We are a start-up making aids for ceiling fitters, who hold boards overhead with one arm for hours.
We need a wearable power assist exoskeleton for the right arm, worn like a rucksack, and its first units must soon be with trial firms.

1. Volume: five units a year.
2. Support 5 kg at the forearm, the forearm's own weight included. The wearer can turn this down to 3.5 kg or less, within 20 seconds.
3. The support follows the forearm freely through at least 550 mm of height. The whole range can be shifted by at least 130 mm while worn.
4. With the arm level, the support reaches at least 380 mm ahead of the wearer's back. It swings from 15 degrees inward to 80 degrees outward.
5. It takes forearms up to 80 mm across in a work sleeve, and back lengths of 480 to 580 mm.
6. It survives a person leaning on the lowered support with 150 N, and a 100 N sideways push at either end of the swing.
7. If the load suddenly comes off, the arm must not fly up. If power fails or the emergency stop is pressed, the support stays as set.
8. One person can put it on without fighting the arm.
9. Supply 24 V, rated 50 W, with two hours of intermittent adjustment per charge.
10. Total mass under 9.5 kg. Without the arm, the pack is no more than 1.1 m tall and 600 mm wide.
11. From behind, the pack looks balanced left and right.
12. Use is indoors, in plasterboard dust.

This is a middle-priced product. The maker is a small machine shop. There is no money for moulds or casting tools, only jigs and simple formers, and one fitter assembles with hand tools.

**Design reasoning**

**What the arm has to lift**

5 kg is 49 N at the forearm. To follow it through 550 mm with an arm that moves 45 degrees each side of level, I need a length of 550 / (2 sin 45°) = 389 mm. I take 440 mm, which gives 622 mm. The level torque is then 49 N × 0.44 m = 21.6 N m.

A geared motor at the joint could supply it. At a brisk 90 degrees a second that is 34 W of output, and it would also draw current just to hold still, which is most of this job. It would drop the arm when power fails. So springs carry the load, and small motors only change the setting.

A single bar would tip the forearm support through 90 degrees over the lift. Two parallel bars, 150 mm apart, keep the upright link at one angle. Each bar is a pair of 16 × 12 × 1 mm 6061 tubes, bonded and screwed to milled 7075 forks with blocks between. Two closed tubes resist twist where flat strips would not.

**A level lift from a spring that is not level**

The main spring has a rate of 1.45 N/mm and is 41 mm across and 368 mm long when free. On the arm it would be bulk that the wearer swings about. I stand it in a 45 mm square box on the back and bring its pull forward by 2 mm wire rope. It is a compression spring, so there are no hooks to break, and if it fails the pieces stay in the box.

The rope's eye sits on the upper bar, 85 mm ahead of the root pin and 19 mm above the bar's centre line. At the hardest setting:
- upper stop: 207 N on a 79 mm lever, 53 N at the cuff
- level: 302 N on 78 mm, 54 N
- lower stop: 373 N on 45 mm, 54 N

Toward the bottom the lever shortens while the spring's force still grows, so the lift stays even.

The rope must not change length when the arm swings. A sheathed cable would manage that, with friction at every bend. Instead the rope runs over three pulleys and drops exactly along the swing axis to a fourth, which turns with the arm. The top pulley bears twice the rope's pull, 746 N, so it gets a 608 bearing; the others run on 626.

**Two screws that hold by themselves**

To change the force, a 14 W motor with a 62:1 head turns a 12 × 3 screw, which draws the top of the spring down by two tie rods. At 0.67 N m and 35 per cent efficiency the screw gives 2π × 0.67 × 0.35 / 0.003 = 490 N, against 373 N needed. Its 125 mm takes 16 s at 8 mm/s.

For height, a 30 W motor and a 16 × 4 screw give about 280 N at 30 mm/s. Spring, box, pulleys and arm all ride on one carriage, so the rope's pull never reaches this screw. It lifts only weight: with 5 kg allowed for carriage and arm, plus the payload, about 100 N before rail friction. The payload, 0.56 m ahead of the rail, also presses each block with 49 N × 0.56 m / 0.08 m = 340 N. If the friction of that takes more than the 180 N left, the blocks must sit farther apart. Travel is 150 mm. Screws at 35 per cent efficiency cannot be driven backwards, so neither needs a brake.

The carriage runs on a size 15 rail with two blocks 80 mm apart. The rail's square tube is stiffened by bonded fillers at the two blocks that hold it.

**The hip**

With the link tipped forward, the cuff is 590 mm from the swing axis when level and about 460 mm at the lower stop. Leaning there with 150 N gives 69 N m. Two 6001 bearings 58 mm apart share that at 1.2 kN each, against a static rating near 2.4 kN. The swing has no motor, since the wearer moves it, and it ends on rubber pads.

**When the board leaves the hand**

With the load gone, 54 N of spring would throw the arm up. A friction brake would drag all day. I use an oil cylinder whose piston is a speed valve. Its eight ports stand open at working speed, and above about 180 mm/s a disc shuts them, leaving a 0.8 mm bleed hole. A light spring in the same cylinder balances the linkage. For putting on, a spring latch holds the arm down, released from a lever on the right shoulder strap.

**Reaching forward**

A straight upright link puts the cuff about 400 mm from the swing axis, right for an arm held out to the side but too short for work ahead. The link is therefore a slotted 7075 bar below and a 20 mm square tube above, clamped by two M5 bolts, and it tips forward by up to 30 degrees. It is set with a key and a spanner, which is slower than a lever but has nothing to knock loose. On top, the cuff swivels and tilts freely.

**Pack, wiring and making**

The frame is 19 × 1 mm bent tube, joined by six sintered PA12 tees. Welding would need a fixture and would soften the aged tube. Solid 7075 struts carry the slide, except the lowest on the right, which is of quenched and tempered 42CrMo4, like the swing shaft. The lowest on each side goes through a bonded liner in the upright. The uprights have three pairs of holes for the belt, 45 mm apart.

At five a year most of the other metal parts are sawn tube, laser-cut plate, or milled and turned bar, with cross holes drilled in jigs. The battery dome is vacuum-formed over a simple tool. Motors, screws, rail, bearings, drivers and battery are bought.

Leads run from a board on the rear panel. The angle sensor's lead goes through the hollow swing shaft, so swinging only twists it. The drives run only while a hold-to-run button is pressed, and the stop button drops their relay.

The left side repeats mast, box and pulleys for looks. The left box holds the main switch, and the left pulleys carry no rope.

Assembly starts with the pack frame, then the height drive and slide. The force drive is built on the bench and slid into its box. Hip, cylinder, bars and rest follow. The rope is reeved with the arm up and the setting at its lightest, then come electrics and harness. That one fitter manages all this with hand tools has to be shown on the first build. For service, the rope is unscrewed at the upper bar, and the force drive comes out of the bottom of its box as one unit.

**Check against the brief**

- **5 kg support:** to be tested. With the cylinder's share I estimate 60, 59 and 57 N at bottom, level and top before friction. Seals and oil may take 6 N on the way up, leaving 57 − 6 = 51 N at the top against 49 N; a main spring of 1.35 N/mm would leave only 47 N. The pulleys' drag must fit into those 2 N, so all drag must be measured before the spring is ordered.
- **Turning down:** to be tested, with 33 N at the bottom, in 16 s. 3.5 kg is 34 N, which is too close to call until the drag is known. The lightest setting is uneven, falling to 11 N at the top.
- **Height:** met, 622 mm free and 140 mm of shift, since the limit switches halt the drive 5 mm before each buffer. Whether the motor shifts the full 5 kg is open until the rail's friction is measured.
- **Reach and swing:** met, 430 mm ahead when level with the link tipped forward (about 300 mm at both ends of the lift, and only 250 mm when level with the link straight), and 20 degrees in to 90 out.
- **Fit:** the cuff is 90 mm clear, met. Backs of 470 to 600 mm, to be confirmed on people.
- **150 N lean:** to be tested. With the arm swung out it pushes the two lower right-hand struts sideways with about 150 N × 0.52 m / 0.278 m = 280 N each.
- **100 N sideways:** missed with the link tipped forward. The inner pad's reaction then puts about 2.9 kN on the lower hip bearing, above its static rating. At the outward stop the push twists the right-hand struts with 100 N × 0.64 m = 64 N m, most of it on the lowest. In 7075 its spigot would take 430 MPa or more, close to yield, and its M6 stud takes the same twist, so this strut is of 42CrMo4. Even all 64 N m would put only about 680 MPa on the 9.85 mm spigot, which that steel bears. The arm also gives about 0.7 mm per newton. The inner pad must sit farther from the swing axis, to bring the lower hip bearing under its 2.4 kN. It already reaches the end of the bracket's face, so the bracket must grow forward too, clear of the rope when the arm is down. The shape of both has still to be worked out, and so has whether the twist is borne by the upright beside the strut's hole, by the strut's stud, 4.6 mm thick at its undercut, and by the guide blocks. The model that follows doesn't have the pad's new place yet, and no unit goes to a trial firm until all of these are settled.
- **Load loss:** I expect a catch within 7 degrees, then a slow rise. To be tested.
- **Power loss:** met, also when the stop button is pressed; screws and springs hold, as 35 per cent is under the 50 at which a screw can run back.
- **Putting on:** the latch holds the arm down; to be tried by users.
- **Supply:** the motors are rated 44 W together, with short peaks of 96 W. The battery holds 25.2 V × 3.4 Ah = 86 Wh, so two hours is met for intermittent use; a steady 50 W would last 1.7 h.
- **Mass:** my first budget was 7.3 kg, but the detailed parts add up to about 8.4 kg plus oil. Met on paper, to be weighed. The left side's matching parts are part of that price.
- **Pack size:** met, belt and loose straps aside: 982 mm tall with the carriage down and about 520 mm wide.
- **Balanced look:** met only near the bottom of the height range; the right box and pulleys ride with the carriage and rise up to 125 mm above the left ones. A question for the buyer: is that enough, or should the left box follow the right one, at the weight and price of a second drive?
- **Dust:** the rail and height screw are open and need wiping. The control board and drivers are bare too, and must get a cover, which isn't in the model yet. To be tested.
- **Cost:** not costed.

The boxes hang up to 245 mm below the belt line, or 335 mm with the belt in its top holes, so the wearer cannot use a chair with a back. The buyer has still to say whether fitters can do without one; if not, the boxes and the main spring must become shorter.

design.py (build123d, millimetres) builds the pieces and their assembly, and ends with product, the parts list, where each made piece names the folder of its shop programs. Its other words: bodies: what moves as one, the first standing still; joins: how the copies of a body hold; joints: a tree, each at 0 in the pose drawn; stops: copies that meet at the end of a range; loops: pins that close a linkage; couples: gears, screws, belts and cables; springs: their two ends; cables: drawn only; order: each copy with the way it comes from, and how far; show: about six seconds of the product at work; stands: false if it is held, hung or bolted down; mounted: what a wall, door or bench holds; carries: the load of its use; yearly: how many are made in a year; spec: the ratings, loads, sizes and flows of such a product; drives: what moves each axis; tools: tool points with their payload; unit: two parts of one bought reducer or screw. Part 1 of 5:

FILE: design.py
"""Wearable one-arm power assist exoskeleton, as worn: the wearer faces +y, and the arm is on the right."""

import math
from collections import defaultdict
from contextlib import contextmanager

from build123d import *


def polar(radius, degrees):
    return Vector(radius * math.cos(math.radians(degrees)), radius * math.sin(math.radians(degrees)))


X, Y, Z = Vector(1, 0, 0), Vector(0, 1, 0), Vector(0, 0, 1)
SIDES, SIDE_NAMES = (1, -1), {1: "right", -1: "left"}
PITCH = {3: 0.5, 4: 0.7, 5: 0.8, 6: 1, 10: 1}  # M10 is the fine thread
CLEAR = {3: 3.4, 4: 4.5, 5: 5.5, 6: 6.6}
PILOT = {2.9: 2.3, 4.2: 3.3}
SLIP, RUBBER_GRIP = 0.04, 0.4  # play in a seat whose bearing is bonded in; how much a rubber sleeve is under size
DOWEL_D, SUNK_D, END_TAP = 4, 11.2, 11
EDGE_BREAK = 0.3  # cut edges that a hand meets are chamfered so much on long pieces, and tumbled on small ones; they are drawn square
WASHER = {3: (3.2, 7, 0.5), 4: (4.3, 9, 0.8), 5: (5.3, 10, 1), 6: (6.4, 12, 1.6)}
THIN_NUT = {4: (7, 2), 5: (8, 2.5), 6: (10, 3), 8: (13, 4), 10: (16, 5), 12: (18, 6)}
WIDE_WASHER, M6_RELIEF = (5.3, 15, 1.2), (4.6, 2)  # DIN 9021 M5; the undercut at the end of an M6 thread
CLIPS = {7: (14, 0.9), 8: (16, 1)}  # DIN 6799, by the groove: outside and thickness

# Pack frame
MAST_X, PACK_Y, PACK_D, PACK_WALL, PACK_TOP = 196, 174, 19, 1, 1156
FOOT_Z, FOOT_R, FOOT_END = 282, 76, 48
FOOT_BOLT = Vector(PACK_Y - FOOT_R, FOOT_Z + FOOT_R) + polar(FOOT_R, -55)
CROSS_Z = (1106, 948, 670)
CROSS_MIDDLE, CROSS_R, CROSS_ANGLE, CROSS_SLANT, CROSS_GAP = 200, 57, 18, 29, 11
CROSS_BOW = 2 * CROSS_R - 2 * polar(CROSS_R, CROSS_ANGLE).X + polar(CROSS_SLANT, CROSS_ANGLE).Y
CROSS_END = MAST_X - CROSS_GAP - CROSS_MIDDLE / 2 - 2 * polar(CROSS_R, CROSS_ANGLE).Y - polar(CROSS_SLANT, CROSS_ANGLE).X
CROSS_Y = PACK_Y - CROSS_BOW
TEE_D, TEE_BORE, TEE_UP, TEE_DOWN, TEE_SOCKET, TEE_BOSS, TEE_SEAT = 24, 19.3, 26, 30, 30, 20, 15
STRUT_DROP, INSERT_LEN = 20, 15
STRUT_D, STRUT_FOOT, STRUT_CONE, STRUT_SPIGOT, STRUT_STUD, TOMMY_D = 12, 16, 10, 10, 10, 3
LINER_D, LINER_BORE, LINER_LEN = PACK_D - 2 * PACK_WALL - 0.2, 14, 32  # bonded into each upright where the lowest strut goes through it
CRUSH_D, CRUSH_HOLE = 6, 6.1  # sleeves that the harness bolts clamp on

# Masts, their blocks and the top bar
MAST_Y, MAST_D, MAST_WALL, MAST_TOP = 88, 22, 1, 1140
SEAT_D = MAST_D + SLIP  # for the masts and for 608 bearings
BLOCK_W, BLOCK_H, BLOCK_REAR, BLOCK_FRONT = 28, 24, 23, 22
MID_Z, LOW_Z = (z - STRUT_DROP for z in CROSS_Z[1:])
MAST_FOOT = MID_Z - 5
TOP_Z, TOP_BLOCK_H, TONGUE, PLUG = 1064, 64, 15, 23
PLUG_POCKET = (8.4, 18, 36)
TOP_STRUTS = [s * (CROSS_Z[0] - STRUT_DROP - TOP_Z) for s in SIDES]  # the left block is the right one turned over
BAR_Y, BAR_H, BAR_DEEP, BAR_WALL = 83, 25, 15, 1.2
BAR_HALF = MAST_X - BLOCK_W / 2 - TONGUE
BAR_WINDOWS, BAR_WINDOW_D = range(-125, 126, 25), 16  # toward the wearer
ROD_X, ROD_D, ROD_LEN, ROD_BLOCK_H = 151, 8, 195, 13
ROD_PLAY, ROD_SEAT = 0.5, 12  # one short, loose bush, so that the rod steadies the carriage but cannot bind it

# Height slide A0
TRAVEL = (-25, 125)
RAIL_BAR, RAIL_BAR_WALL, RAIL_BAR_Y, RAIL_BAR_STEP = 20, 1.2, 71, 7
RAIL_BAR_SCREWS, RAIL_BAR_ACCESS = [z + s * RAIL_BAR_STEP for z in (LOW_Z, MID_Z) for s in SIDES], 8
RAIL_X = MAST_X + BLOCK_W / 2 + RAIL_BAR / 2
RAIL_Z, RAIL_LEN, RAIL_W, RAIL_H = 625, 310, 15, 10
RAIL_HOLES = [15 + 40 * k for k in range(8)]  # size 15 miniature guide: M3 at 40 pitch
NUT_STRIP_W, NUT_STRIP_T = 8, 3  # inside the rail bar
RAIL_FILLER_W = RAIL_BAR - 2 * RAIL_BAR_WALL - 0.3
RAIL_FILLER_T, RAIL_FILLER_RIB, RAIL_FILLER_NOTCH = 4, 5, (NUT_STRIP_W + 1.5, NUT_STRIP_T + 0.5)  # bonded into the right rail bar at each mast block
RAIL_BAR_LEN = MID_Z + BLOCK_H / 2 - RAIL_Z
RAIL_BAR_WINDOWS, RAIL_BAR_WINDOW = range(707, 872, 82), (15, 75, 6.5)  # toward the wearer in the left rail bar, which bears no arm
GUIDE_H, GUIDE_STEP, GUIDES = 16, 40, {1: (-1, 1), -1: (-1,)}  # the left carriage bears no arm and has one block
GUIDE_HOLES = [(x, y) for x in (-12.5, 12.5) for y in (-10, 10)]  # size 15 guide block: M3 on 25 x 20
CARRIAGE_Z, NUT_BLOCK_H, NUT_SCREW, NUT_FOOT_SCREW = 715, 15, 16.5, 7
SWITCH_Z, SWITCH_HOLES = (686, 844), (-4, 4)  # they sense the nut block 5 before each buffer

# Carriage plates; their points are measured from the rail's centre line at CARRIAGE_Z
PLATE_T, BOX_PLATE_T = {1: 6, -1: 4}, {1: 4, -1: 3}
PLATE_FRONT = RAIL_BAR_Y - RAIL_BAR / 2 - GUIDE_H
PLATE_REAR = {side: PLATE_FRONT - PLATE_T[side] for side in SIDES}
PLATE_IN, PLATE_OUT, PLATE_TOP, PLATE_BOTTOM = -55, 34, 65, -53
PLATE_NOTCH = (21, -26)  # room for the swing pulley
LAP_SCREWS = [(-47, z) for z in (-41, 5, 58)]
PULLEY_R, PULLEY_D, PULLEY_LIP, GROOVE_W, WIRE_D = 18, 41, 1.5, 3, 2
PULLEY_RIM, PULLEY_HUB, PULLEY_WEB = 31, 3, 2  # the face is sunk between the rim and a hub so much wider than the bearing
PULLEY_BEARING, TOP_BEARING = (6, 19, 6), (8, 22, 7)  # 626; the top pulley bears twice the rope's pull, 746 N at most, on a 608
TOP_PULLEY = (ROD_X - RAIL_X, 187)
LOW_PULLEYS = [(ROD_X + 2 * PULLEY_R - RAIL_X, 35), (12, 1)]
PULLEYS = [TOP_PULLEY, *LOW_PULLEYS]

# Boxes
BOX, BOX_WALL, BOX_LEN, BOX_X, BOX_Z = 45, 1, 680, 140, 200
BOX_Y = PLATE_FRONT - BOX / 2  # the rope runs in this plane from the spring to the swing axis
BOX_SCREWS = [(x, z) for z in (871, 817, 760, 681) for x in (-14, 14)]
BOX_SPARE = [(-14, z) for z in (859, 841, 736, 717)]
BOX_SIDE_SCREWS = [(-17.5, z) for z in (845, 728)]  # in the corner of the right box, clear of spring and sliders
BOX_WINDOWS, BOX_WINDOW_D = range(230, 310, 34), 25  # toward the wearer
LEFT_WINDOWS, LEFT_WINDOW_W = [(212, 357), (367, 512), (522, 671), (691, 752), (768, 809), (825, 863)], 37
ACCESS_D, GROMMET_D, GROMMET_Z, MAIN_SWITCH_D, MAIN_SWITCH_Z, LEFT_GROMMET_Z = 7.5, 12, 217, 20, 466, 496

# Gearmotors and lead screws
MOTOR_EAR, MOTOR_TURN, MOTOR_GAP, MOTOR_PLATE_T = 20, 60, 36, 3
MOTOR_PILOT, MOTOR_SHAFT = {"Height": 16, "Force": 10}, {"Height": 6, "Force": 4}
MOTOR_SCREWS = {"Height": [polar(13, 45 + 90 * k) for k in range(4)], "Force": [polar(8.5, 90 * s) for s in SIDES]}  # M3 in the faces of a 32 and a 22 mm gearhead
BEARING_FLANGE, BEARING_SEAT, SCREW_END = 1.5, 5.5, 17.5
HEIGHT_SHOULDER = LOW_Z + BLOCK_H / 2 + BEARING_FLANGE
HEIGHT_SCREW_LEN, HEIGHT_LEAD, FORCE_LEAD = MID_Z - BLOCK_H / 2 - HEIGHT_SHOULDER, 4, 3
LOWER_BUFFER_T = CARRIAGE_Z - NUT_BLOCK_H / 2 + TRAVEL[0] - HEIGHT_SHOULDER

# Force setting in the right box, drawn at its lightest
DRIVE_Z, DRIVE_H, PAD_T = 335, 16, 4
SLIDER, SLIDER_T, SLIDER_ARMS, NUT_SLEEVE, FORCE_NUT_D, FORCE_NUT_FLANGE, FORCE_TRAVEL = 42.6, 6, (22, 14), 12, 18, 4, 125
MAIN_SPRING_D, MAIN_SPRING_WIRE, MAIN_SPRING_COILS, MAIN_SPRING_FREE, MAIN_SPRING_SET = 41, 3.5, 20, 368, 18  # still 18 short of free at the upper stop, so the rope stays taut
TIE_D, TIE_AT, TIE_THREAD, TIE_TOP, YOKE_HOLE, HOME_PAD_D, HOME_PAD_T, SLIDER_ROOM = 4, 14, 22, 8, 18, 18, 3, 22
STUD_D, STUD_LEN, STUD_THREAD = 5, 40, 22  # swaged on both ends of the rope
FORCE_SHOULDER = DRIVE_Z + DRIVE_H / 2 + BEARING_FLANGE
FORCE_NUT_Z = FORCE_SHOULDER + PAD_T + NUT_SLEEVE + FORCE_TRAVEL  # the spring draws the slider up against the nut's flange
SLIDER_Z, HOME_Z = FORCE_NUT_Z - SLIDER_T, FORCE_NUT_Z + FORCE_NUT_FLANGE
FORCE_SCREW_LEN = HOME_Z + HOME_PAD_T - FORCE_SHOULDER
SLIDER_LOW = HOME_Z + HOME_PAD_T + SLIDER_ROOM  # the wire slider with the arm at its upper stop
YOKE_Z = SLIDER_LOW + SLIDER_T + MAIN_SPRING_FREE - MAIN_SPRING_SET
TIE_Z = SLIDER_Z - 7
TIE_LEN = YOKE_Z + SLIDER_T - TIE_Z

# Hip, swing axis A1; the rope drops along it from the third pulley, so that swinging does not change its length
SWING, SWING_IN, SWING_OUT = 28, -20, 90  # bearing of the arm, outward from straight ahead
HIP_X, HIP_Y, HIP_Z, HIP_H = RAIL_X + LOW_PULLEYS[1][0] + PULLEY_R, BOX_Y, 543, 70
HIP_R, HIP_BODY, HIP_FLANGE, HIP_FLANGE_T = PLATE_REAR[1] - HIP_Y, 34, 60, 6
HIP_SCREWS = [(x, z) for x in (-54, -41) for z in (8, 62)]
HIP_DOWELS, DOWEL_SLOT = [(-48, 24), (-48, 46)], 6  # the lower dowel places the housing; the upper one only sets it plumb, in a slot of the carriage plate
HIP_HOLES, HIP_HOLE_D, HIP_CORE, HIP_CORE_D = (54, 38), 5, (-20.5, 8), 11  # two holes in its back; the core hole lightens it
HIP_BEARING, HIP_RECESS, HIP_BORE = (12, 28, 8), 2, 26  # two 6001 against shoulders, bonded with the shaft in place so that they run in line
HIP_SEAT_D = HIP_BEARING[1] + SLIP
SWING_GAP, SWING_THREAD = 2, 11
SWING_PAD, SWING_PAD_R = (24, 16), {SWING_IN: 36, SWING_OUT: 42}
SWING_PAD_Z, TAB_SCREW, TAB_DOWEL, TAB_BACK = -SWING_GAP - SWING_PAD[1] / 2, -9.5, -17, -21  # on a tab of the carriage plate, from the swing axis
SWING_PULLEY_Z, POST_TURN, POST_FOOT, POST_W, POST_T = 665, 21, 8, 14, 7  # it swings with the arm and leads the rope down to the upper bar, not past the lever
POST_Z, POST_FACE = HIP_Z + HIP_H + SWING_GAP, PULLEY_BEARING[2] / 2 + WASHER[6][2]

# Arm; its points lie in its own plane, forward and up from the lever's pivot, and depths are outward
ARM_AHEAD, ARM_OUT, ARM_Z = 38, 52, 565
LIFT, LIFT_END, LEAN = 9, 45, 9
BAR_LEN, BAR_STEP, TAIL, TAIL_H, EYE_D = 440, 150, 66, 18, 20
UPPER_ROOT = polar(100, -86)
LOWER_ROOT = UPPER_ROOT + polar(BAR_STEP, LEAN - 90)
UPPER_TIP, LOWER_TIP = (root + polar(BAR_LEN, LIFT) for root in (UPPER_ROOT, LOWER_ROOT))
TAIL_PIN, LINK_PIN = UPPER_ROOT - polar(TAIL, LIFT), -polar(TAIL, LIFT)
PIN_D, BUSH_D, BUSH_LEN, BUSH_FLANGE, PLAY, EYE_PLAY = 8, 10, 4, 1, 0.2, 0.1  # every width that sets an end play is milled or turned
PIN_RUN, PIN_PRESS, SHAFT_END_D = PIN_D - 0.05, PIN_D + 0.04, 6
BAR_PIN_D, BAR_PIN_BORE, BAR_BUSH_D, BAR_BUSH_LEN = 10, 6, 12, 7
TUBE_W, TUBE_WALL = RAIL_BAR, RAIL_BAR_WALL
LINK_T, ROOT_W, ROOT_SLOT_W = TUBE_W - 2 * TUBE_WALL - PLAY, 19, 11
BAR_TUBE, BAR_TUBE_WALL, BAR_GAP = (16, 12), 1, 6  # each bar is two closed tubes side by side, which resist twisting
BAR_TUBE_AT, FORK_IN, FORK_OUT = (BAR_GAP + BAR_TUBE[1]) / 2, LINK_T / 2 + BUSH_FLANGE + PLAY, BAR_GAP / 2 + BAR_TUBE[1]
FORK_THROAT, TAIL_THROAT, FORK_BASE, FORK_CORNER, FORK_SPIGOT, TAIL_SPIGOT, FORK_SCREW = 26, 31, 7, 3.5, 18, 28, 9
TUBE_START, TUBE_END = {"upper": TAIL_THROAT + FORK_BASE, "lower": FORK_THROAT + FORK_BASE}, BAR_LEN - FORK_THROAT - FORK_BASE
TAIL_BLOCK, TAIL_WALL, TAIL_FLOOR = (-TAIL - 13, -TAIL + 15, -19, TAIL_H / 2), 2.5, 9
BLOCK_LEN = {"Short block": 12, "Long block": 36}
BAR_BLOCKS = {bar: [("Short block", first), ("Long block", 235), ("Short block", 350)] for bar, first in (("upper", 150), ("lower", 105))}
CHEEK_IN, CHEEK_T = FORK_OUT + 1, 4
CHEEK_OUT = CHEEK_IN + CHEEK_T
LEVER_IN, LEVER_T = CHEEK_OUT + BUSH_FLANGE + PLAY, 5
LEVER_OUT = LEVER_IN + LEVER_T
SLEEVE_LEN = 2 * BUSH_FLANGE + BUSH_LEN + 2 * EYE_PLAY
CRANK_R, CRANK_ANGLE = 107, 88
CRANK_PIN = polar(CRANK_R, CRANK_ANGLE + LIFT)
LEVER_KNEE, LEVER_ELBOW, LEVER_TAIL = Vector(-10, 32), Vector(-70, -42), Vector(-130, -56)
TRUNNION, CHEEK_CROWN, CHEEK_WINDOW = Vector(-94, 8), Vector(-70, 37), ([(-63, 9), (-32, -5)], 40)
STOP_D, STOP_GIVE, TAIL_SPACER_D = 16, 2, 15  # a notch in the outer cheek clears the tail's spacer while the stop's rubber gives
LOCK_D, LOCK_THREAD, LOCK_TRAVEL, LOCK_LEN, LOCK_GUIDE, LOCK_KEY = 6, 10, 6, 44, 14, (9, 4)  # a latch that snaps under the upper bar's tail when the arm is down
LOCK_TURN = 60  # its bevel faces the rising tail, which pushes it back and passes
LOCK_AT = UPPER_ROOT + polar(40, 180 - LIFT_END) + polar((TAIL_H + LOCK_D) / 2 + 0.3, 270 - LIFT_END)
TAIL_AT_STOP = UPPER_ROOT + polar(TAIL, 180 - LIFT_END)
LIFT_STOP = TAIL_AT_STOP + polar((TAIL_H + STOP_D) / 2, 90 - LIFT_END)
HEAD_SCREWS = [Vector(0, -17), Vector(-12, -31), Vector(4, -42)]
BRACKET_TOP, BRACKET_H, BRACKET_REAR, BRACKET_FRONT, BRACKET_T = HIP_Z - SWING_GAP - ARM_Z, 26, -33, 10, 20
SENSOR_HEEL, SENSOR_GAP = Vector(-20, -12), 12
ROPE_EAR, EAR_R, LUG_LEN = Vector(85, 19), 6.5, 28  # on a lug of the upper bar; the rope's lever shortens as the spring's force grows, and the lift at the cuff stays level
LUG_DOWELS = [ROPE_EAR.X + s * 8 for s in SIDES]
ROPE_PIN = UPPER_ROOT + ROPE_EAR.rotate(Axis.Z, LIFT)
BALL_D, BALL_W, ROD_END_LEN, STUD_IN, BALL_SPACER, ROPE_BOLT_HOLE = 11.1, 8, 27, 10, 2.5, 5.1  # rod end M5; its thread sets the rope's length by 4 either way
ROPE_IN = BAR_GAP / 2 + BALL_SPACER + BALL_W / 2


def rope_run(lift):
    """The rope from the swing axis to its eye on the upper bar: its length, and its slant from plumb."""
    eye = UPPER_ROOT + ROPE_EAR.rotate(Axis.Z, lift)
    run = Vector(math.hypot(ARM_AHEAD + eye.X, ARM_OUT - ROPE_IN) - PULLEY_R, SWING_PULLEY_Z - ARM_Z - eye.Y)
    slant = math.atan2(run.X, run.Y) + math.asin(PULLEY_R / run.length)
    return math.sqrt(run.length**2 - PULLEY_R**2) + PULLEY_R * slant, math.degrees(slant)


(ROPE_UP, _), (ROPE_DRAWN, ROPE_SLANT), (ROPE_DOWN, _) = map(rope_run, (LIFT_END, LIFT, -LIFT_END))
WIRE_RATE, EYE_RATE = (ROPE_DOWN - ROPE_UP) / (2 * LIFT_END), 0.9  # mm of rope, and degrees of its eye, to a degree of lift
WIRE_SLIDER_Z = SLIDER_LOW + ROPE_DRAWN - ROPE_UP
MAIN_SPRING_Z = WIRE_SLIDER_Z + SLIDER_T
MAIN_SPRING_LEN = YOKE_Z - MAIN_SPRING_Z

# Spring cylinder, along its axis from the trunnions
BARREL_D, BARREL_BORE, BARREL_LEN, SEAT, CAP_D, CAP_LEN, CAP_FLOOR, SOCKET = 28, 25, 228, 19, 32, 26, 4, 12
NOSE_D, NOSE_LEN, SPRING_SEAT, SPRING_POCKET, END_PAD = 2 * (CHEEK_IN - BUSH_FLANGE - PLAY), 12, 7, 23, (23, 6)
PULL_D, PULL_LEN, PULL_THREAD, EYE_T, EYE_SHANK = 8, 309, 22, 12, 24
EYE_IN = EYE_T / 2 + BUSH_FLANGE + PLAY
SPRING_D, SPRING_WIRE, SPRING_COILS, SPRING_FREE = 22.4, 2, 34, 295
RELIEF_D, RELIEF_W = BARREL_D + 0.4, 3
ROD_HOLE, GUIDE_D, GUIDE_LEN, GLAND_T, GLAND_SCREWS = PULL_D + 0.3, 12, 5, 2, [(s * 9.5, 0) for s in SIDES]
ROD_SEAL, SEAL_SEAT, PISTON_SEAL, PISTON_GROOVE = (PULL_D, 1.5), (10.5, 2), (21, 2), (21.6, 2.6)  # O-rings by bore and cord, each with the diameter and width of its groove
PISTON_T, PISTON_HOLE, PORT_D, PORTS, GALLERY, VALVE_WELL = 15, 6.1, 2.5, [polar(8, 22.5 + 45 * k) for k in range(8)], (19, 1.5), (12, 7.4)
VALVE_D, VALVE_T, VALVE_GAP, VALVE_STEM, BLEED_D, BLEED_AT = 20.5, 1.5, 0.6, 9, 0.8, 7.8
VALVE_COLLAR, VALVE_FLANGE = (12, 2), (20, 3)
VALVE_DROP = VALVE_GAP + VALVE_T + VALVE_COLLAR[1] + VALVE_FLANGE[1]
VALVE_SPRING_D, VALVE_SPRING_WIRE, VALVE_SPRING_COILS, VALVE_SPRING_FREE, VALVE_SPRING_LEN = 11.2, 0.7, 5, 11.5, VALVE_GAP + VALVE_WELL[1]
CAP_END = SEAT + BARREL_LEN - SOCKET + CAP_LEN
PULL = (CRANK_PIN - TRUNNION).length
PISTON_AT = PULL - (polar(CRANK_R, CRANK_ANGLE + LIFT_END) - TRUNNION).length - CAP_END + CAP_FLOOR + END_PAD[1] + VALVE_DROP  # at the top of the lift the valve nut lands on the end pad
SPRING_LEN = -SPRING_SEAT - PISTON_AT - PISTON_T

# Upright link, measured up from its lower pin, and the rest, axes A3 and A4
UPRIGHT_W, UPRIGHT_SLOTS, UPRIGHT_SLOT_W = 14, [(20, 130), (170, 296)], 9.4
KNEE_Z, KNEE_R, KNEE_END, KNEE_HOLE, KNEE_CORNER = 315, 30, 30, 5.1, 5.5  # the tube is clamped in line with the bar, as drawn, or tipped forward for work ahead of the body
KNEE_SLOT, KNEE_FORK, UPRIGHT_TUBE = (KNEE_R, 90 - KNEE_END, KNEE_END, KNEE_HOLE + 0.1), KNEE_Z + KNEE_R + 14, (KNEE_Z - 9, 586)
POST_BOLTS, FILLER = (540, 574), (LINK_T, 10)
REST_POST_TOP, REST_POST_LEN, REST_POST_HEAD, REST_POST_SHANK, SWIVEL_PIN_R = 608, 80, 16, 6, 11.5
SWIVEL, SWIVEL_END, TILT_RANGE, TILT_PIN_R = 20, 90, (-35, 85), 13.5
ANGLE_T, ANGLE_W, ANGLE_X, TILT_Z = 4, 40, 52, 62
BAR_PIN_GRIP, SWIVEL_GRIP = 2 * FORK_OUT + PLAY, ANGLE_T + REST_POST_HEAD + 2 * BUSH_FLANGE + 0.5  # the swivel's play allows for the rolled sheet of the angle
REST_BARREL_D, REST_BARREL_BORE, REST_BARREL_LEN, REST_CAP_T, REST_CAP_LEN = 40, 38, 68, 4, 9
REST_LEN = REST_BARREL_LEN + 2 * REST_CAP_T
TIE_SCREWS, TIE_TURN = [polar(13.5, 270 + 85 * k) for k in (-1, 0, 1)], sum(TILT_RANGE) / 2  # opposite the tilt slot
DISC_D, DISC_T, DISC_GAP, CUFF_SCREWS = 46, 7, 1, [(-10, 14), (10, 14)]
CUFF_R, CUFF_T, CUFF_W, CUFF_SIDE, CUFF_RISE, CUFF_PAD_T = 50, 2.5, 50, 30, 5, 5  # 90 clear for a forearm; the trough's middle lies 5 above the tilt axis
CUFF_LIP, CUFF_FLARE, CUFF_SLOT = 14, (30, 20), (6, 27, 3)  # the free lip is flared and holds the forearm strap, which closes through the slot in the other side
CUFF = [CUFF_SIDE, (180, CUFF_R), CUFF_LIP, (-CUFF_FLARE[0], CUFF_FLARE[1]), 3]
CUFF_PAD = [2, (180, CUFF_R - CUFF_PAD_T), 2]

PANEL_W, PANEL_T, PANEL_Z, PANEL_TOP = 220, 2, 660, TOP_Z + BAR_H / 2
PANEL_Y = BAR_Y - BAR_DEEP / 2 - PANEL_T
PANEL_SCREWS, SPINE_SCREW = (-90, 90), 42
PANEL_POST = CROSS_Y - PACK_D / 2 - PANEL_Y - PANEL_T
DOME_Z, DOME_R, DOME_H, DOME_RIM, DOME_WALL, DOME_OUTLET = 928, 90, 56, 99, 1.3, 55
DOME_BALL = (DOME_R**2 + (DOME_H - DOME_WALL) ** 2) / (2 * (DOME_H - DOME_WALL))
DOME_SCREWS, OUTLET_D = [polar(94.5, 45 + 90 * k) for k in range(4)], 14
BATTERY, BAND_W, BAND_FOOT, BAND_SCREW, BAND_GRIP = (130, 67, 20), 25, 16, 46, 0.3  # a webbing band is drawn tight over the battery
WEBBING_T = 1.5
BAND_SIDE = BATTERY[2] - 3 * WEBBING_T - BAND_GRIP
BAND = [BAND_FOOT, (90, WEBBING_T), BAND_SIDE, (-90, WEBBING_T), BATTERY[1] - 1, (-90, WEBBING_T), BAND_SIDE, (90, WEBBING_T), BAND_FOOT]
DRIVER_X, DRIVER_Z, DRIVER_SCREW = 47, 797, 38
BOARD, BOARD_Z, BOARD_LIFT = (184, 80, 1.6), 718, 8
BOARD_SCREWS = [(x, y) for x in (-87, 0, 87) for y in (-35, 35)]
PLUGS = {"battery": (-70, -30), "main switch": (-80, 0), "stop": (-80, 20), "height supply": (-62, 32), "force supply": (-46, 32), "height driver": (-20, 32), "force driver": (62, 32),
         "height motor": (-16, -31), "force motor": (24, -31), "lower limit": (81, -21), "upper limit": (81, -7), "angle": (58, -31), "control": (81, 12)}
PANEL_VENTS = [(45, DOME_Z, 74, 56), *[(34, DOME_Z + s * 52, 50, 32) for s in SIDES], (DRIVER_X, DRIVER_Z, 66, 46), (43.5, BOARD_Z, 77, 60)]  # behind battery, drivers and board
PANEL_WAYS, PANEL_WAY_D = [(-101, 738), (101, 704), (101, 738)], 12
TAPE_X, TAPE_W, TAPE_T = 50, 17, 0.5
TAPE = [16, (60, 10), 36, (-60, 35), 72]
LEAD_PLUGS = [(Vector(85, 37, 891), -Z), (Vector(50, 34, 654), Vector(3, 0, -1).normalized())]
BATTERY_PLUG = (Vector(-18, 46, 1031), Vector(-2, -2, 1).normalized())

# Harness
FOAM_T, SPINE_W, SPINE_T = 8, 110, 2
STRAP_X, STRAP_W, STRAP_END, STRAP_PAD_W, STOP_SCREWS = 88, 38, 25, 46, (-12, 12)  # the pads leave 130 for the neck
PATCH_LEN, EYELET_D, EYELET_FLANGE, EYELET_T = 32, 6, 13, 0.5  # each bolt hole is doubled by a sewn patch and has an eyelet
STRAP_LIFT = WEBBING_T + EYELET_T
STRAP_FRONT, CASE_AT, CHEST_AT, RELEASE_AT, LOOP_AT = 157, 30, 74, 102, 137
SHOULDER = [STRAP_END + PATCH_LEN / 2, (90, 55), 35, (90, 100), STRAP_FRONT]
SHOULDER_PAD = [2, (90, 55 - FOAM_T), 35, (90, 100 - FOAM_T), CASE_AT - 8]
SIDE_W, SIDE_ANGLE, SIDE_BENDS, SIDE_PULL = 25, 65, (20, 60), 100
LADDER_R, BUCKLE_BACK, BUCKLE_SPAN = 2, 9, 40  # the buckles are measured from their ladder bar; a strap buckle has a fixed bar at its other end
SEAM, LOOP_SEAM, LOOP_SLOPE, LOOP_BEND = 1.5, (22, 28), 20, 6  # loaded ends lap by 1.5 widths and are box-stitched; a buckle loop does so on both faces of its strap
BELT_HOLES = (0, 45, 90)  # the belt is drawn in its lowest holes; with the straps it fits backs of 470 to 600
BELT_Z, BELT_W, BELT_BACK, WING, WING_LAP, WING_R, TAIL_W, BUCKLE_AT = 420, 80, 410, 130, 25, 60, 38, 330
WING_ANGLES, TAIL_LEANS, WING_CLOSES = (65, 35), (0, 9), 85  # it hangs open: left, right
BELT = [WING_LAP, (WING_ANGLES[0], WING_R), BELT_BACK, (WING_ANGLES[1], WING_R), WING_LAP]
FOLD_AT, FOLD_R = 22, WEBBING_T  # a belt strap is sewn in line with its wing; while the belt is open it falls over in a fold, so far from the wing's end
FOLD_BACK = SEAM * TAIL_W + FOLD_AT
BELT_STRAP = [BUCKLE_AT, (180, LADDER_R), BUCKLE_BACK + 3, (-180, FOLD_R), 97]
FOREARM_END = 10  # the forearm strap is hook-and-loop webbing; it hangs open behind the arm with its hook end laid back
FOREARM = [FOREARM_END + CUFF_LIP / 2, (CUFF_FLARE[0], CUFF_FLARE[1] - WEBBING_T), 3, (180 - CUFF_FLARE[0], 4), 115, (-180, FOLD_R), 55]


def stations(path, thickness):
    """Where a strip's underside is, and where it heads, after each straight (a length) and bend (angle, inner radius) of its path."""
    at, heading, found = Vector(), 0, [(Vector(), 0)]
    for step in path:
        if isinstance(step, tuple):
            angle, radius = step
            reach = radius + thickness if angle > 0 else -radius
            at, heading = at + polar(reach, heading + 90) - polar(reach, heading + angle + 90), heading + angle
        else:
            at = at + polar(step, heading)
        found.append((at, heading))
    return found


def sewn_eye(lap, between):
    """The rest of a strap from a buckle's bar on: round it, back down to so far above itself, and along the lap."""
    drop = 2 * LADDER_R - between - (LADDER_R + LOOP_BEND + WEBBING_T) * (1 - polar(1, LOOP_SLOPE).X)
    return [(180 + LOOP_SLOPE, LADDER_R), drop / polar(1, LOOP_SLOPE).Y, (-LOOP_SLOPE, LOOP_BEND), lap]


LOOP_EYE = sewn_eye(sum(LOOP_SEAM), WEBBING_T)
LOOP = [-stations(LOOP_EYE, WEBBING_T)[-1][0].X, *LOOP_EYE]
CHEST_LEN = STRAP_X + STRAP_W / 2 - BUCKLE_SPAN / 2
CHEST_STRAP, CHEST_PULL = [CHEST_LEN, *sewn_eye(SEAM * SIDE_W, 0.1)], [CHEST_LEN, (180, LADDER_R), 60]
STRAP_KNEE = stations(SHOULDER, WEBBING_T)[-2][0] - X * LOOP_AT
SIDE_RISE = STRAP_KNEE.Y - 2 * WEBBING_T - CROSS_BOW - (sum(SIDE_BENDS) + WEBBING_T) * (1 - polar(1, SIDE_ANGLE).X)
SIDE = [SHOULDER[0], (SIDE_ANGLE, SIDE_BENDS[0]), SIDE_RISE / polar(1, SIDE_ANGLE).Y, (-SIDE_ANGLE, SIDE_BENDS[1]), BUCKLE_BACK + 1, (180, LADDER_R), SIDE_PULL]
STRAP_FALL = stations(SIDE, WEBBING_T)[5][0].X - STRAP_END + BUCKLE_SPAN + LOOP[0] - LOOP_SEAM[0]
STRAP_TILT = math.degrees(math.asin((MAST_X - STRAP_X) / STRAP_FALL))
STRAP_Z = CROSS_Z[1] - STRAP_END + STRAP_KNEE.X - polar(STRAP_FALL, STRAP_TILT).X


# Features that many pieces have


def holes(points, diameter):
    with Locations(*[tuple(p) for p in points]):
        Circle(diameter / 2, mode=Mode.SUBTRACT)


def discs(points, diameter):
    with Locations(*[tuple(p) for p in points]):
        Circle(diameter / 2)


def stroke(points, width, mode=Mode.ADD):
    """A round-ended band from point to point."""
    for a, b in zip(points, points[1:]):
        SlotCenterPoint((Vector(a) + Vector(b)) / 2, Vector(b), width, mode=mode)


def panel(x0, x1, y0, y1, radius=0, mode=Mode.ADD):
    with Locations(((x0 + x1) / 2, (y0 + y1) / 2)):
        RectangleRounded(x1 - x0, y1 - y0, radius, mode=mode) if radius else Rectangle(x1 - x0, y1 - y0, mode=mode)


def belt_round(circles):
    """The outline of a belt round (centre, radius) circles that are listed anticlockwise."""
    corners = []
    for (a, ra), (b, rb) in zip(circles, circles[1:] + circles[:1]):
        run = Vector(b) - Vector(a)
        out = math.degrees(math.atan2(run.Y, run.X) - math.acos((ra - rb) / run.length))
        corners += [Vector(a) + polar(ra, out), Vector(b) + polar(rb, out)]
        discs([a], 2 * ra)
    Polygon(*corners, align=None)


def hollows(outline):
    """The inside corners of a sketch, which a cutter leaves round."""
    face = outline.face()
    return [corner for corner in outline.vertices() if sum(face.is_inside(Vector(corner) + polar(0.2, way)) for way in range(5, 360, 10)) > 19]


def arc_slot(radius, start, sweep, width):
    """A curved slot about the origin."""
    with BuildSketch(mode=Mode.PRIVATE) as slot:
        with BuildLine():
            ends = [polar(radius, start), polar(radius, start + sweep)]
            outer, inner = (CenterArc((0, 0), radius + s * width / 2, start, sweep) for s in SIDES)
            ThreePointArc(outer @ 0, ends[0] + polar(width / 2, start - 90), inner @ 0)
            ThreePointArc(outer @ 1, ends[1] + polar(width / 2, start + sweep + 90), inner @ 1)
        make_face()
    return slot.sketch


def drill(at, way, diameter, depth, mode=Mode.SUBTRACT):
    with Locations(Plane(tuple(at), z_dir=way)):
        Cylinder(diameter / 2, depth, align=(Align.CENTER, Align.CENTER, Align.MIN), mode=mode)


def boss(at, way, diameter, height):
    drill(at, way, diameter, height, Mode.ADD)


def cone(at, way, diameter, depth):
    with Locations(Plane(tuple(at), z_dir=way)):
        Cone(diameter / 2, 0, depth, align=(Align.CENTER, Align.CENTER, Align.MIN), mode=Mode.SUBTRACT)


def blind(at, way, diameter, depth):
    drill(at, way, diameter, depth)
    cone(Vector(at) + way * depth, way, diameter, 0.3 * diameter)


def tap(at, way, size, depth):
    """A blind thread, with the core hole two pitches deeper."""
    drill(at, way, size, depth)
    blind(at, way, size - PITCH[size], depth + 2 * PITCH[size])


def lead_in(at, way, diameter, size=0.4):
    cone(at, way, diameter + 2 * size, diameter / 2 + size)


def turned(*points):
    """Revolves (diameter, z) points about Z."""
    with BuildSketch(Plane.XZ, mode=Mode.PRIVATE) as half:
        Polygon(*[(d / 2, z) for d, z in points], align=None)
    revolve(Plane.XZ * half.sketch_local, Axis.Z)


def ring(outside, bore, length, edge=0):
    with BuildPart() as p:
        if edge:
            turned((bore, 0), (outside - 2 * edge, 0), (outside, edge), (outside, length - edge), (outside - 2 * edge, length), (bore, length))
        else:
            turned((bore, 0), (outside, 0), (outside, length), (bore, length))
    return p.part


def stud_end(end, shoulder):
    """(diameter, z) points of an M6 stud, from its end up to the undercut at its shoulder."""
    root, width = M6_RELIEF
    return [(0, end), (root, end), (6, end + 0.7), (6, shoulder - width), (root, shoulder - width), (root, shoulder)]


def strip_side(path, thickness):
    """The side view of a bent strip: it starts along +X with its underside at z = 0."""
    marks = stations(path, thickness)
    under, over = [at for at, _ in marks], [at + polar(thickness, heading + 90) for at, heading in marks]
    with BuildSketch(Plane.XZ, mode=Mode.PRIVATE) as side:
        with BuildLine():
            for face in (under, over):
                for step, a, b, (_, heading) in zip(path, face, face[1:], marks):
                    TangentArc(a, b, tangent=polar(1, heading)) if isinstance(step, tuple) else Line(a, b)
            Line(under[0], over[0])
            Line(under[-1], over[-1])
        make_face()
    return side.sketch


def on_strip(path, thickness, step, along=0):
    """A place on a strip's underside, along the given step of its path; its Z points into the strip."""
    at, heading = stations(path, thickness)[step]
    at += polar(along, heading)
    return Pos(at.X, 0, at.Y) * Rot(0, -heading, 0)


def strip(path, thickness, width, eyelets=()):
    """A bent strip; eyelets are (step, along, across, diameter)."""
    with BuildPart() as p:
        extrude(strip_side(path, thickness), width / 2, both=True)
        for step, along, across, diameter in eyelets:
            with Locations(on_strip(path, thickness, step, along) * Pos(0, across, thickness / 2)):
                Cylinder(diameter / 2, thickness + 1, mode=Mode.SUBTRACT)
    return p.part


def box_tube(width, depth, wall, length):
    with BuildPart() as p:
        with BuildSketch():
            Rectangle(width, depth)
            Rectangle(width - 2 * wall, depth - 2 * wall, mode=Mode.SUBTRACT)
        extrude(amount=length)
    return p.part


def pack_tube(route):
    with BuildPart() as p:
        with BuildSketch(Plane(route @ 0, z_dir=route % 0)):
            Circle(PACK_D / 2)
            Circle(PACK_D / 2 - PACK_WALL, mode=Mode.SUBTRACT)
        sweep(path=route)
    return p.part


# Pack frame

UPRIGHT_HOLES = ([(z, X, CLEAR[5]) for z in CROSS_Z] + [(z - STRUT_DROP, Y, STRUT_SPIGOT) for z in CROSS_Z]
                 + [(z, Y, CRUSH_HOLE) for z in (STRAP_Z, *(BELT_Z + up for up in BELT_HOLES))])


def make_pack_upright():
    height = PACK_TOP - FOOT_Z
    with BuildLine() as route:
        FilletPolyline((0, 0, height), (0, 0, 0), (0, FOOT_END - PACK_Y, 0), radius=FOOT_R)
    with BuildPart() as p:
        add(pack_tube(route.wire()))
        for z, way, diameter in UPRIGHT_HOLES:
            drill(Z * (z - FOOT_Z) - way * PACK_D, way, diameter, 2 * PACK_D)
        drill((-PACK_D, FOOT_BOLT.X - PACK_Y, FOOT_BOLT.Y - FOOT_Z), X, CLEAR[4], 2 * PACK_D)
    return p.part


def make_upright_liner():
    """It is pushed down the upright, pinned in line through the strut's hole, and bonded with epoxy that is injected there"""
    with BuildPart() as p:
        add(ring(LINER_D, LINER_BORE, LINER_LEN, 0.5))
        drill((0, -LINER_D, LINER_LEN / 2), Y, STRUT_SPIGOT, 2 * LINER_D)
    return p.part


def make_top_tube():
    corner = CROSS_R * math.tan(math.radians(CROSS_ANGLE / 2))
    half = [(CROSS_MIDDLE / 2 + corner, 0), (MAST_X - CROSS_GAP - CROSS_END - corner, CROSS_BOW), (MAST_X - CROSS_GAP, CROSS_BOW)]
    with BuildLine() as route:
        FilletPolyline(*[(-x, y) for x, y in half[::-1]], *half, radius=CROSS_R)
    return pack_tube(route.wire())


def make_cross_tube():
    with BuildPart() as p:
        add(make_top_tube())
        for x in (-STRAP_X, -SPINE_SCREW, SPINE_SCREW, STRAP_X):
            drill((x, -PACK_D, 0), Y, CRUSH_HOLE, 2 * PACK_D)
    return p.part


def make_tee():
    with BuildPart() as p:
        boss((0, 0, -TEE_DOWN), Z, TEE_D, TEE_DOWN + TEE_UP)
        chamfer(p.edges().filter_by(GeomType.CIRCLE), 1)
        boss((0, 0, 0), -X, TEE_D - 1, TEE_SOCKET)
        boss((0, 0, 0), X, 12, TEE_BOSS)
        boss((0, -TEE_SEAT, -STRUT_DROP), Y, WIDE_WASHER[1], 2 * TEE_SEAT)
        drill((0, 0, -TEE_DOWN), Z, TEE_BORE, TEE_DOWN + TEE_UP)
        drill((-CROSS_GAP, 0, 0), -X, TEE_BORE, TEE_SOCKET)
        drill((TEE_BOSS, 0, 0), -X, CLEAR[5], TEE_BOSS + TEE_SOCKET)
        drill((0, -TEE_SEAT, -STRUT_DROP), Y, STRUT_SPIGOT + 0.2, 2 * TEE_SEAT)
        for s in SIDES:
            lead_in((0, s * TEE_SEAT, -STRUT_DROP), -Y * s, STRUT_SPIGOT + 0.2, 0.3)
    return p.part


def make_crush_sleeve():
    return ring(CRUSH_D, 4.2, PACK_D)


def make_strut():
    """Solid, and screwed into its block by a tommy bar. Its spigot goes right through tee and tube. The lowest on the right is from quenched and tempered bar, about 30 HRC."""
    neck, spigot = PACK_Y - TEE_SEAT - MAST_Y - BLOCK_FRONT, STRUT_SPIGOT - 0.15
    end = neck + 2 * TEE_SEAT
    with BuildPart() as p:
        turned(*stud_end(-STRUT_STUD, 0), (STRUT_FOOT, 0), (STRUT_FOOT, 1), (STRUT_D, STRUT_CONE), (STRUT_D, neck), (spigot + 0.7, neck), (spigot, neck + 0.6), (spigot, end - 0.5),
               (spigot - 1, end), (0, end))
        tap(Z * end, -Z, 5, END_TAP)
        drill((0, -STRUT_FOOT, 4), Y, TOMMY_D, 2 * STRUT_FOOT)
    return p.part


# Masts and height slide


def make_mast():
    with BuildPart() as p:
        add(ring(MAST_D, MAST_D - 2 * MAST_WALL, MAST_TOP - MAST_FOOT))
        drill((0, -MAST_D, TOP_Z - MAST_FOOT), Y, CLEAR[5], 2 * MAST_D)
    return p.part


def make_top_block():
    half, y = BLOCK_W / 2, BAR_Y - MAST_Y
    with BuildPart() as p:
        with BuildSketch():
            Polygon((-half, -half), (half, -half), (half, 0), (STRUT_FOOT / 2, BLOCK_FRONT), (-STRUT_FOOT / 2, BLOCK_FRONT), (-half, 8), align=None)
        extrude(amount=TOP_BLOCK_H / 2, both=True)
        with BuildSketch(Plane.YZ.offset(-half)), Locations((y, 0)):
            Rectangle(BAR_DEEP, BAR_H)
        extrude(amount=-TONGUE)
        with BuildSketch(Plane.YZ.offset(-half - TONGUE)), Locations((y, 0)):
            RectangleRounded(BAR_DEEP - 2 * BAR_WALL - 0.4, BAR_H - 2 * BAR_WALL - 0.4, 1.5)
        extrude(amount=-PLUG)
        width, height, depth = PLUG_POCKET
        with BuildSketch(Plane.YZ.offset(-half - TONGUE - PLUG)), Locations((y, 0)):
            SlotOverall(height, width, rotation=90)
        extrude(amount=depth, mode=Mode.SUBTRACT)
        drill((0, 0, -TOP_BLOCK_H / 2), Z, SEAT_D, TOP_BLOCK_H)
        drill((ROD_X - MAST_X, y, -BAR_H), Z, CLEAR[4], 2 * BAR_H)
        drill((0, -half, 0), Y, CLEAR[5], half)
        drill((0, BLOCK_FRONT, 0), -Y, 5, BLOCK_FRONT)
        for z in TOP_STRUTS:
            drill((0, BLOCK_FRONT, z), -Y, 6, BLOCK_FRONT)
    return p.part


def make_mast_block():
    """Its bore takes a mast, or the 608 bearings of the height screw."""
    with BuildPart() as p:
        with BuildSketch() as plan:
            panel(-BLOCK_W / 2, BLOCK_W / 2, -BLOCK_REAR, BLOCK_FRONT)
            chamfer(plan.vertices().sort_by_distance((-BLOCK_W, BLOCK_FRONT, 0))[0], (BLOCK_W - STRUT_FOOT) / 2)
            Circle(SEAT_D / 2, mode=Mode.SUBTRACT)
        extrude(amount=BLOCK_H / 2, both=True)
        drill((0, -BLOCK_REAR, 0), Y, 5, BLOCK_REAR)
        drill((0, BLOCK_FRONT, 0), -Y, 6, BLOCK_FRONT)
        for s in SIDES:
            lead_in(Z * s * BLOCK_H / 2, -Z * s, SEAT_D)
            tap((BLOCK_W / 2, RAIL_BAR_Y - MAST_Y, s * RAIL_BAR_STEP), -X, 4, 12)
            tap(polar(s * MOTOR_EAR, MOTOR_TURN) - Z * BLOCK_H / 2, Z, 4, 12)
    return p.part


def make_top_bar():
    with BuildPart() as p:
        add(box_tube(BAR_DEEP, BAR_H, BAR_WALL, 2 * BAR_HALF).moved(Plane.YZ.offset(-BAR_HALF).location))
        for s, x in zip(SIDES, PANEL_SCREWS):
            drill((s * ROD_X, 0, BAR_H), -Z, CLEAR[4], 2 * BAR_H)
            drill((x, 0, 0), -Y, PILOT[4.2], BAR_DEEP)
        for x in BAR_WINDOWS:
            drill((x, 0, 0), Y, BAR_WINDOW_D, BAR_DEEP)
    return p.part


def rail_bar(side):
    """Its screws clamp the inner wall only, and go in through the outer one."""
    with BuildPart() as p:
        add(box_tube(RAIL_BAR, RAIL_BAR, RAIL_BAR_WALL, RAIL_BAR_LEN))
        for z in RAIL_HOLES:
            drill((0, 0, z), -Y, CLEAR[3], RAIL_BAR)
        for z in RAIL_BAR_SCREWS:
            drill((0, 0, z - RAIL_Z), X * -side, CLEAR[4], RAIL_BAR)
            drill((0, 0, z - RAIL_Z), X * side, RAIL_BAR_ACCESS, RAIL_BAR)
        for z in SWITCH_Z if side > 0 else ():
            for x in SWITCH_HOLES:
                drill((x, 0, z - RAIL_Z), Y, PILOT[2.9], RAIL_BAR)
        if side < 0:
            with BuildSketch(Plane.XZ), Locations(*[(0, z - RAIL_Z) for z in RAIL_BAR_WINDOWS]):
                RectangleRounded(*RAIL_BAR_WINDOW)
            extrude(amount=-RAIL_BAR, mode=Mode.SUBTRACT)
    return p.part


def make_right_rail_bar():
    return rail_bar(1)


def make_left_rail_bar():
    return rail_bar(-1)


def make_rail_bar_filler():
    """Two class 10.9 screws clamp the rail bar's whole wall under its foot; its rib keeps the tube square and lets the nut strip pass"""
    width, depth = RAIL_FILLER_NOTCH
    half = RAIL_FILLER_W / 2
    with BuildPart() as p:
        with BuildSketch() as foot:
            Rectangle(BLOCK_H, RAIL_FILLER_W)
            chamfer(foot.vertices(), 1)
            holes([(s * RAIL_BAR_STEP, 0) for s in SIDES], CLEAR[4])
        extrude(amount=RAIL_FILLER_T)
        with BuildSketch(Plane.YZ):
            panel(-half, half, RAIL_FILLER_T, RAIL_FILLER_W)
            panel(half - depth, half, RAIL_FILLER_T, RAIL_FILLER_T + width, mode=Mode.SUBTRACT)
        extrude(amount=RAIL_FILLER_RIB / 2, both=True)
    return p.part


def make_nut_strip():
    with BuildPart() as p:
        with BuildSketch():
            stroke([(RAIL_HOLES[0], 0), (RAIL_HOLES[-1], 0)], NUT_STRIP_W / 2)
            discs([(z, 0) for z in RAIL_HOLES], NUT_STRIP_W)
            holes([(z, 0) for z in RAIL_HOLES], 3)
        extrude(amount=NUT_STRIP_T)
    return p.part


def make_nut_block():
    foot = PLATE_FRONT - MAST_Y
    with BuildPart() as p:
        with BuildSketch() as plan:
            panel(-13, 13, foot, foot + 13)
            panel(-5.5, 5.5, foot, NUT_SCREW + 4.5)
            Circle(13.5)
            fillet([v for v in plan.vertices() if abs(v.X) < 6 and v.Y < NUT_SCREW], 4.5)
            Circle(MAST_D / 2, mode=Mode.SUBTRACT)
        extrude(amount=NUT_BLOCK_H / 2, both=True)
        for s in SIDES:
            lead_in(Z * s * NUT_BLOCK_H / 2, -Z * s, MAST_D)
            tap((s * NUT_FOOT_SCREW, foot, 0), Y, 4, 8)
            tap((0, s * NUT_SCREW, NUT_BLOCK_H / 2), -Z, 4, 9)
    return p.part


def make_rod_block():
    foot = PLATE_FRONT + BOX_PLATE_T[1] - BAR_Y
    with BuildPart() as p:
        with BuildSketch():
            panel(-8, 8, foot, 11, 2)
            Circle(ROD_SEAT / 2, mode=Mode.SUBTRACT)
        extrude(amount=ROD_BLOCK_H / 2, both=True)
        tap((0, foot, 0), Y, 6, 17)
        drill((0, 0, 0), Y, 4, 11)  # for the screw that parks a carriage
        for s in SIDES:
            lead_in(Z * s * ROD_BLOCK_H / 2, -Z * s, ROD_SEAT)
    return p.part


def make_slide_bush():
    return bush(ROD_D + ROD_PLAY, ROD_SEAT)


def make_lower_buffer():
    return ring(26, 17, LOWER_BUFFER_T)


UPPER_BUFFER_Z = CARRIAGE_Z + TOP_PULLEY[1] + ROD_BLOCK_H / 2 + BUSH_FLANGE + TRAVEL[1]


def make_upper_buffer():
    return ring(14, 8.5, TOP_Z - BAR_H / 2 - UPPER_BUFFER_Z)

def make_stop_pad():
    return ring(23, 13, PAD_T)


NUT_BLOCK_SCREWS = [(MAST_X - RAIL_X + s * NUT_FOOT_SCREW, 0) for s in SIDES]
GUIDE_SCREWS = {side: [(x, y + e * GUIDE_STEP) for e in GUIDES[side] for x, y in GUIDE_HOLES] for side in SIDES}
HIP_ON_PLATE = Vector(HIP_X - RAIL_X, HIP_Z - CARRIAGE_Z)
PLATE_WINDOWS = {1: [(-5, 14, HIP_ON_PLATE.Y + 8, HIP_ON_PLATE.Y + 56)], -1: [(-24, 29, 13, 60), (-41, -19, -52, 8), (-14, 3, -23, 8)]}


def pulley_plate(side):
    with BuildPart() as p:
        with BuildSketch():
            panel(PLATE_IN, PLATE_OUT, PLATE_NOTCH[1], PLATE_TOP, 3)
            panel(PLATE_IN, PLATE_NOTCH[0], PLATE_BOTTOM - 4, 0, 3)
            if side > 0:
                panel(HIP_ON_PLATE.X - HIP_FLANGE, PLATE_NOTCH[0], HIP_ON_PLATE.Y - 4, 0, 3)
                with Locations(HIP_ON_PLATE):
                    panel(-SWING_PAD_R[SWING_OUT] - SWING_PAD[0] / 2 - 1, 0, SWING_PAD_Z - SWING_PAD[1] / 2, 0, 1)  # the tab of the swing stops
                    holes(HIP_SCREWS, 5)
                    holes([HIP_DOWELS[0], (TAB_DOWEL, SWING_PAD_Z)], DOWEL_D)
                    with Locations(HIP_DOWELS[1]):
                        SlotOverall(DOWEL_SLOT, DOWEL_D, rotation=90, mode=Mode.SUBTRACT)
                    holes([(TAB_SCREW, SWING_PAD_Z)], CLEAR[5])
                holes(NUT_BLOCK_SCREWS, CLEAR[4])
            for window in PLATE_WINDOWS[side]:
                panel(*window, 4, Mode.SUBTRACT)
            holes(GUIDE_SCREWS[side], CLEAR[3])
            holes(LAP_SCREWS, CLEAR[4])
            holes(LOW_PULLEYS, 6)
        extrude(amount=PLATE_T[side])
    return p.part


def make_carriage_plate():
    return pulley_plate(1)


def make_pulley_plate():
    return pulley_plate(-1)


BOX_ON_PLATE = [(BOX_X - RAIL_X + x, z - CARRIAGE_Z) for x, z in BOX_SCREWS]
LEFT_PLATE_WINDOWS = [(73, 114), (119, 160), (165, 205)]


def box_plate(side):
    """In front of the box it is a comb; on the right it is solid under the top pulley, which bends it."""
    middle, rows = BOX_X - RAIL_X, sorted({z for _, z in BOX_ON_PLATE})
    inner = middle - 19
    with BuildPart() as p:
        with BuildSketch():
            panel(inner, PLATE_IN + 15, rows[0] - 13, PLATE_TOP + 20, 3)
            panel(inner, PLATE_IN + 25, PLATE_TOP + 2, rows[-1] + 9, 3)
            panel(middle - 9, PLATE_IN + 25, rows[-1], TOP_PULLEY[1] + 24, 3)
            for low, high in zip(rows, rows[1:-1] if side > 0 else rows[1:]):
                panel(inner - 10, middle + 21, low + 5, high - 5, 5, Mode.SUBTRACT)
            for low, high in LEFT_PLATE_WINDOWS if side < 0 else ():
                panel(PLATE_IN + 1, PLATE_IN + 20, low, high, 4, Mode.SUBTRACT)
            holes(BOX_ON_PLATE, 3)
            holes(LAP_SCREWS, CLEAR[4])
            holes([TOP_PULLEY], CLEAR[6])
        extrude(amount=BOX_PLATE_T[side])
    return p.part


def make_box_plate():
    return box_plate(1)


def make_left_box_plate():
    return box_plate(-1)


def box(side):
    with BuildPart() as p:
        add(box_tube(BOX, BOX, BOX_WALL, BOX_LEN))
        for x, z in BOX_SCREWS + BOX_SPARE:
            drill((side * x, 0, z - BOX_Z), -Y, ACCESS_D, BOX)
        for x, z in BOX_SCREWS:
            drill((side * x, 0, z - BOX_Z), Y, CLEAR[3], BOX)
        if side > 0:
            for way in (X, -X, Y):
                drill(Z * (DRIVE_Z - BOX_Z), way, CLEAR[4], BOX)
            for y, z in BOX_SIDE_SCREWS:
                drill((0, y, z - BOX_Z), X, PILOT[2.9], BOX)
            drill(Z * (GROMMET_Z - BOX_Z), -X, GROMMET_D, BOX)
            for z in BOX_WINDOWS:
                drill(Z * (z - BOX_Z), Y, BOX_WINDOW_D, BOX)
        else:
            drill((0, -8, MAIN_SWITCH_Z - BOX_Z), -X, MAIN_SWITCH_D, BOX)
            drill(Z * (LEFT_GROMMET_Z - BOX_Z), X, GROMMET_D, BOX)
            with BuildSketch(Plane.XZ):
                for low, high in LEFT_WINDOWS:
                    panel(-LEFT_WINDOW_W / 2, LEFT_WINDOW_W / 2, low - BOX_Z, high - BOX_Z, 6.5)
            extrude(amount=-BOX, mode=Mode.SUBTRACT)
    return p.part


def make_right_box():
    return box(1)


def make_left_box():
    return box(-1)


def pulley(bearing):
    """The bearing stands on a lip; the groove takes 2 mm wire rope."""
    _, outside, width = bearing
    root, seat, top = PULLEY_R - WIRE_D / 2, outside + SLIP, PULLEY_LIP + width
    with BuildPart() as p:
        turned((outside - 3, 0), (PULLEY_D - 1, 0), (PULLEY_D, 0.5), (PULLEY_D, top - 0.5), (PULLEY_D - 1, top), (outside + 0.8, top), (seat, top - 0.38), (seat, PULLEY_LIP), (outside - 3, PULLEY_LIP))
        with BuildSketch(Plane.XZ), Locations((root + 5, top - width / 2)):
            SlotOverall(10, GROOVE_W)
        revolve(axis=Axis.Z, mode=Mode.SUBTRACT)
        add(ring(PULLEY_RIM, outside + PULLEY_HUB, top - PULLEY_WEB), mode=Mode.SUBTRACT)
    return p.part


def make_pulley():
    return pulley(PULLEY_BEARING)


def make_top_pulley():
    return pulley(TOP_BEARING)


def make_pulley_spacer():
    """Narrow at the bearing's inner ring, wide at the plate."""
    length = PLATE_REAR[1] - BOX_Y - PULLEY_BEARING[2] / 2
    with BuildPart() as p:
        turned((6.2, 0), (10, 0), (10, 1), (16, length - 1), (16, length), (6.2, length))
    return p.part


def make_top_pulley_spacer():
    """Its spigot carries the bearing."""
    bore, _, width = TOP_BEARING
    length = PLATE_FRONT - BOX_Y - width / 2
    with BuildPart() as p:
        turned((6.2, PLAY - width), (bore - 0.4, PLAY - width), (bore, 2 * PLAY - width), (bore, 0), (11, 0), (11, 1), (20, length - 1), (20, length), (6.2, length))
    return p.part


# Screw drives


def motor_plate(drive):
    with BuildPart() as p:
        with BuildSketch():
            Circle(MOTOR_SCREWS[drive][0].length + 4.5)
            stroke([(-MOTOR_EAR, 0), (MOTOR_EAR, 0)], 10)
            Circle(MOTOR_PILOT[drive] / 2 + 0.1, mode=Mode.SUBTRACT)
            holes(MOTOR_SCREWS[drive], CLEAR[3])
            holes([(s * MOTOR_EAR, 0) for s in SIDES], CLEAR[4])
        extrude(amount=MOTOR_PLATE_T)
    return p.part


def make_height_motor_plate():
    return motor_plate("Height")


def make_force_motor_plate():
    return motor_plate("Force")


def make_motor_spacer():
    return ring(8, CLEAR[4], MOTOR_GAP, 0.3)


def make_height_spacer():
    return ring(11, 8.1, BLOCK_H - 2 * BEARING_SEAT, 0.2)


def make_force_spacer():
    return ring(11, 8.1, DRIVE_H - 2 * BEARING_SEAT, 0.2)


def make_drive_block():
    with BuildPart() as p:
        with BuildSketch() as plan:
            Rectangle(SLIDER, SLIDER)
            chamfer([v for v in plan.vertices() if v.X * v.Y < 0], 17)
            chamfer([v for v in plan.vertices() if v.X * v.Y > 400], 7)
            Circle(SEAT_D / 2, mode=Mode.SUBTRACT)  # seat for two F608 bearings
        extrude(amount=DRIVE_H / 2, both=True)
        for way in (X, -X, Y):
            drill((0, 0, 0), way, 4, SLIDER)
        for s in SIDES:
            lead_in(Z * s * DRIVE_H / 2, -Z * s, SEAT_D)
            tap(polar(s * MOTOR_EAR, 45) - Z * DRIVE_H / 2, Z, 4, 12)
    return p.part


def slider(bore, tie):
    """A cross that slides in the box; its notches pass the screws there."""
    with BuildPart() as p:
        with BuildSketch() as plan:
            Rectangle(SLIDER, SLIDER_ARMS[0])
            Rectangle(SLIDER_ARMS[1], SLIDER)
            fillet([v for v in plan.vertices() if abs(v.X) < 10 and abs(v.Y) < 15], 4.5)
            Circle(bore / 2, mode=Mode.SUBTRACT)
            holes([(0, s * TIE_AT) for s in SIDES], tie)
        extrude(amount=SLIDER_T)
    return p.part


def make_nut_slider():
    return slider(FORCE_NUT_D + 0.2, CLEAR[4])


def make_spring_yoke():
    """The upper seat of the main spring; two tie rods draw it down from the nut."""
    return slider(YOKE_HOLE, TIE_D)


def make_tie_rod():
    return ring(TIE_D, 0, TIE_LEN, 0.5)


def make_wire_slider():
    """The lower seat of the main spring; the rope comes down through the spring and lifts it."""
    return slider(CLEAR[5], CLEAR[4])


def make_home_pad():
    return ring(HOME_PAD_D, 12.2, HOME_PAD_T)


def make_main_spring():
    """A compression spring, greased and guided by the box; if it or the rope breaks, all stays inside."""
    return ring(MAIN_SPRING_D, MAIN_SPRING_D - 2 * MAIN_SPRING_WIRE, MAIN_SPRING_LEN)
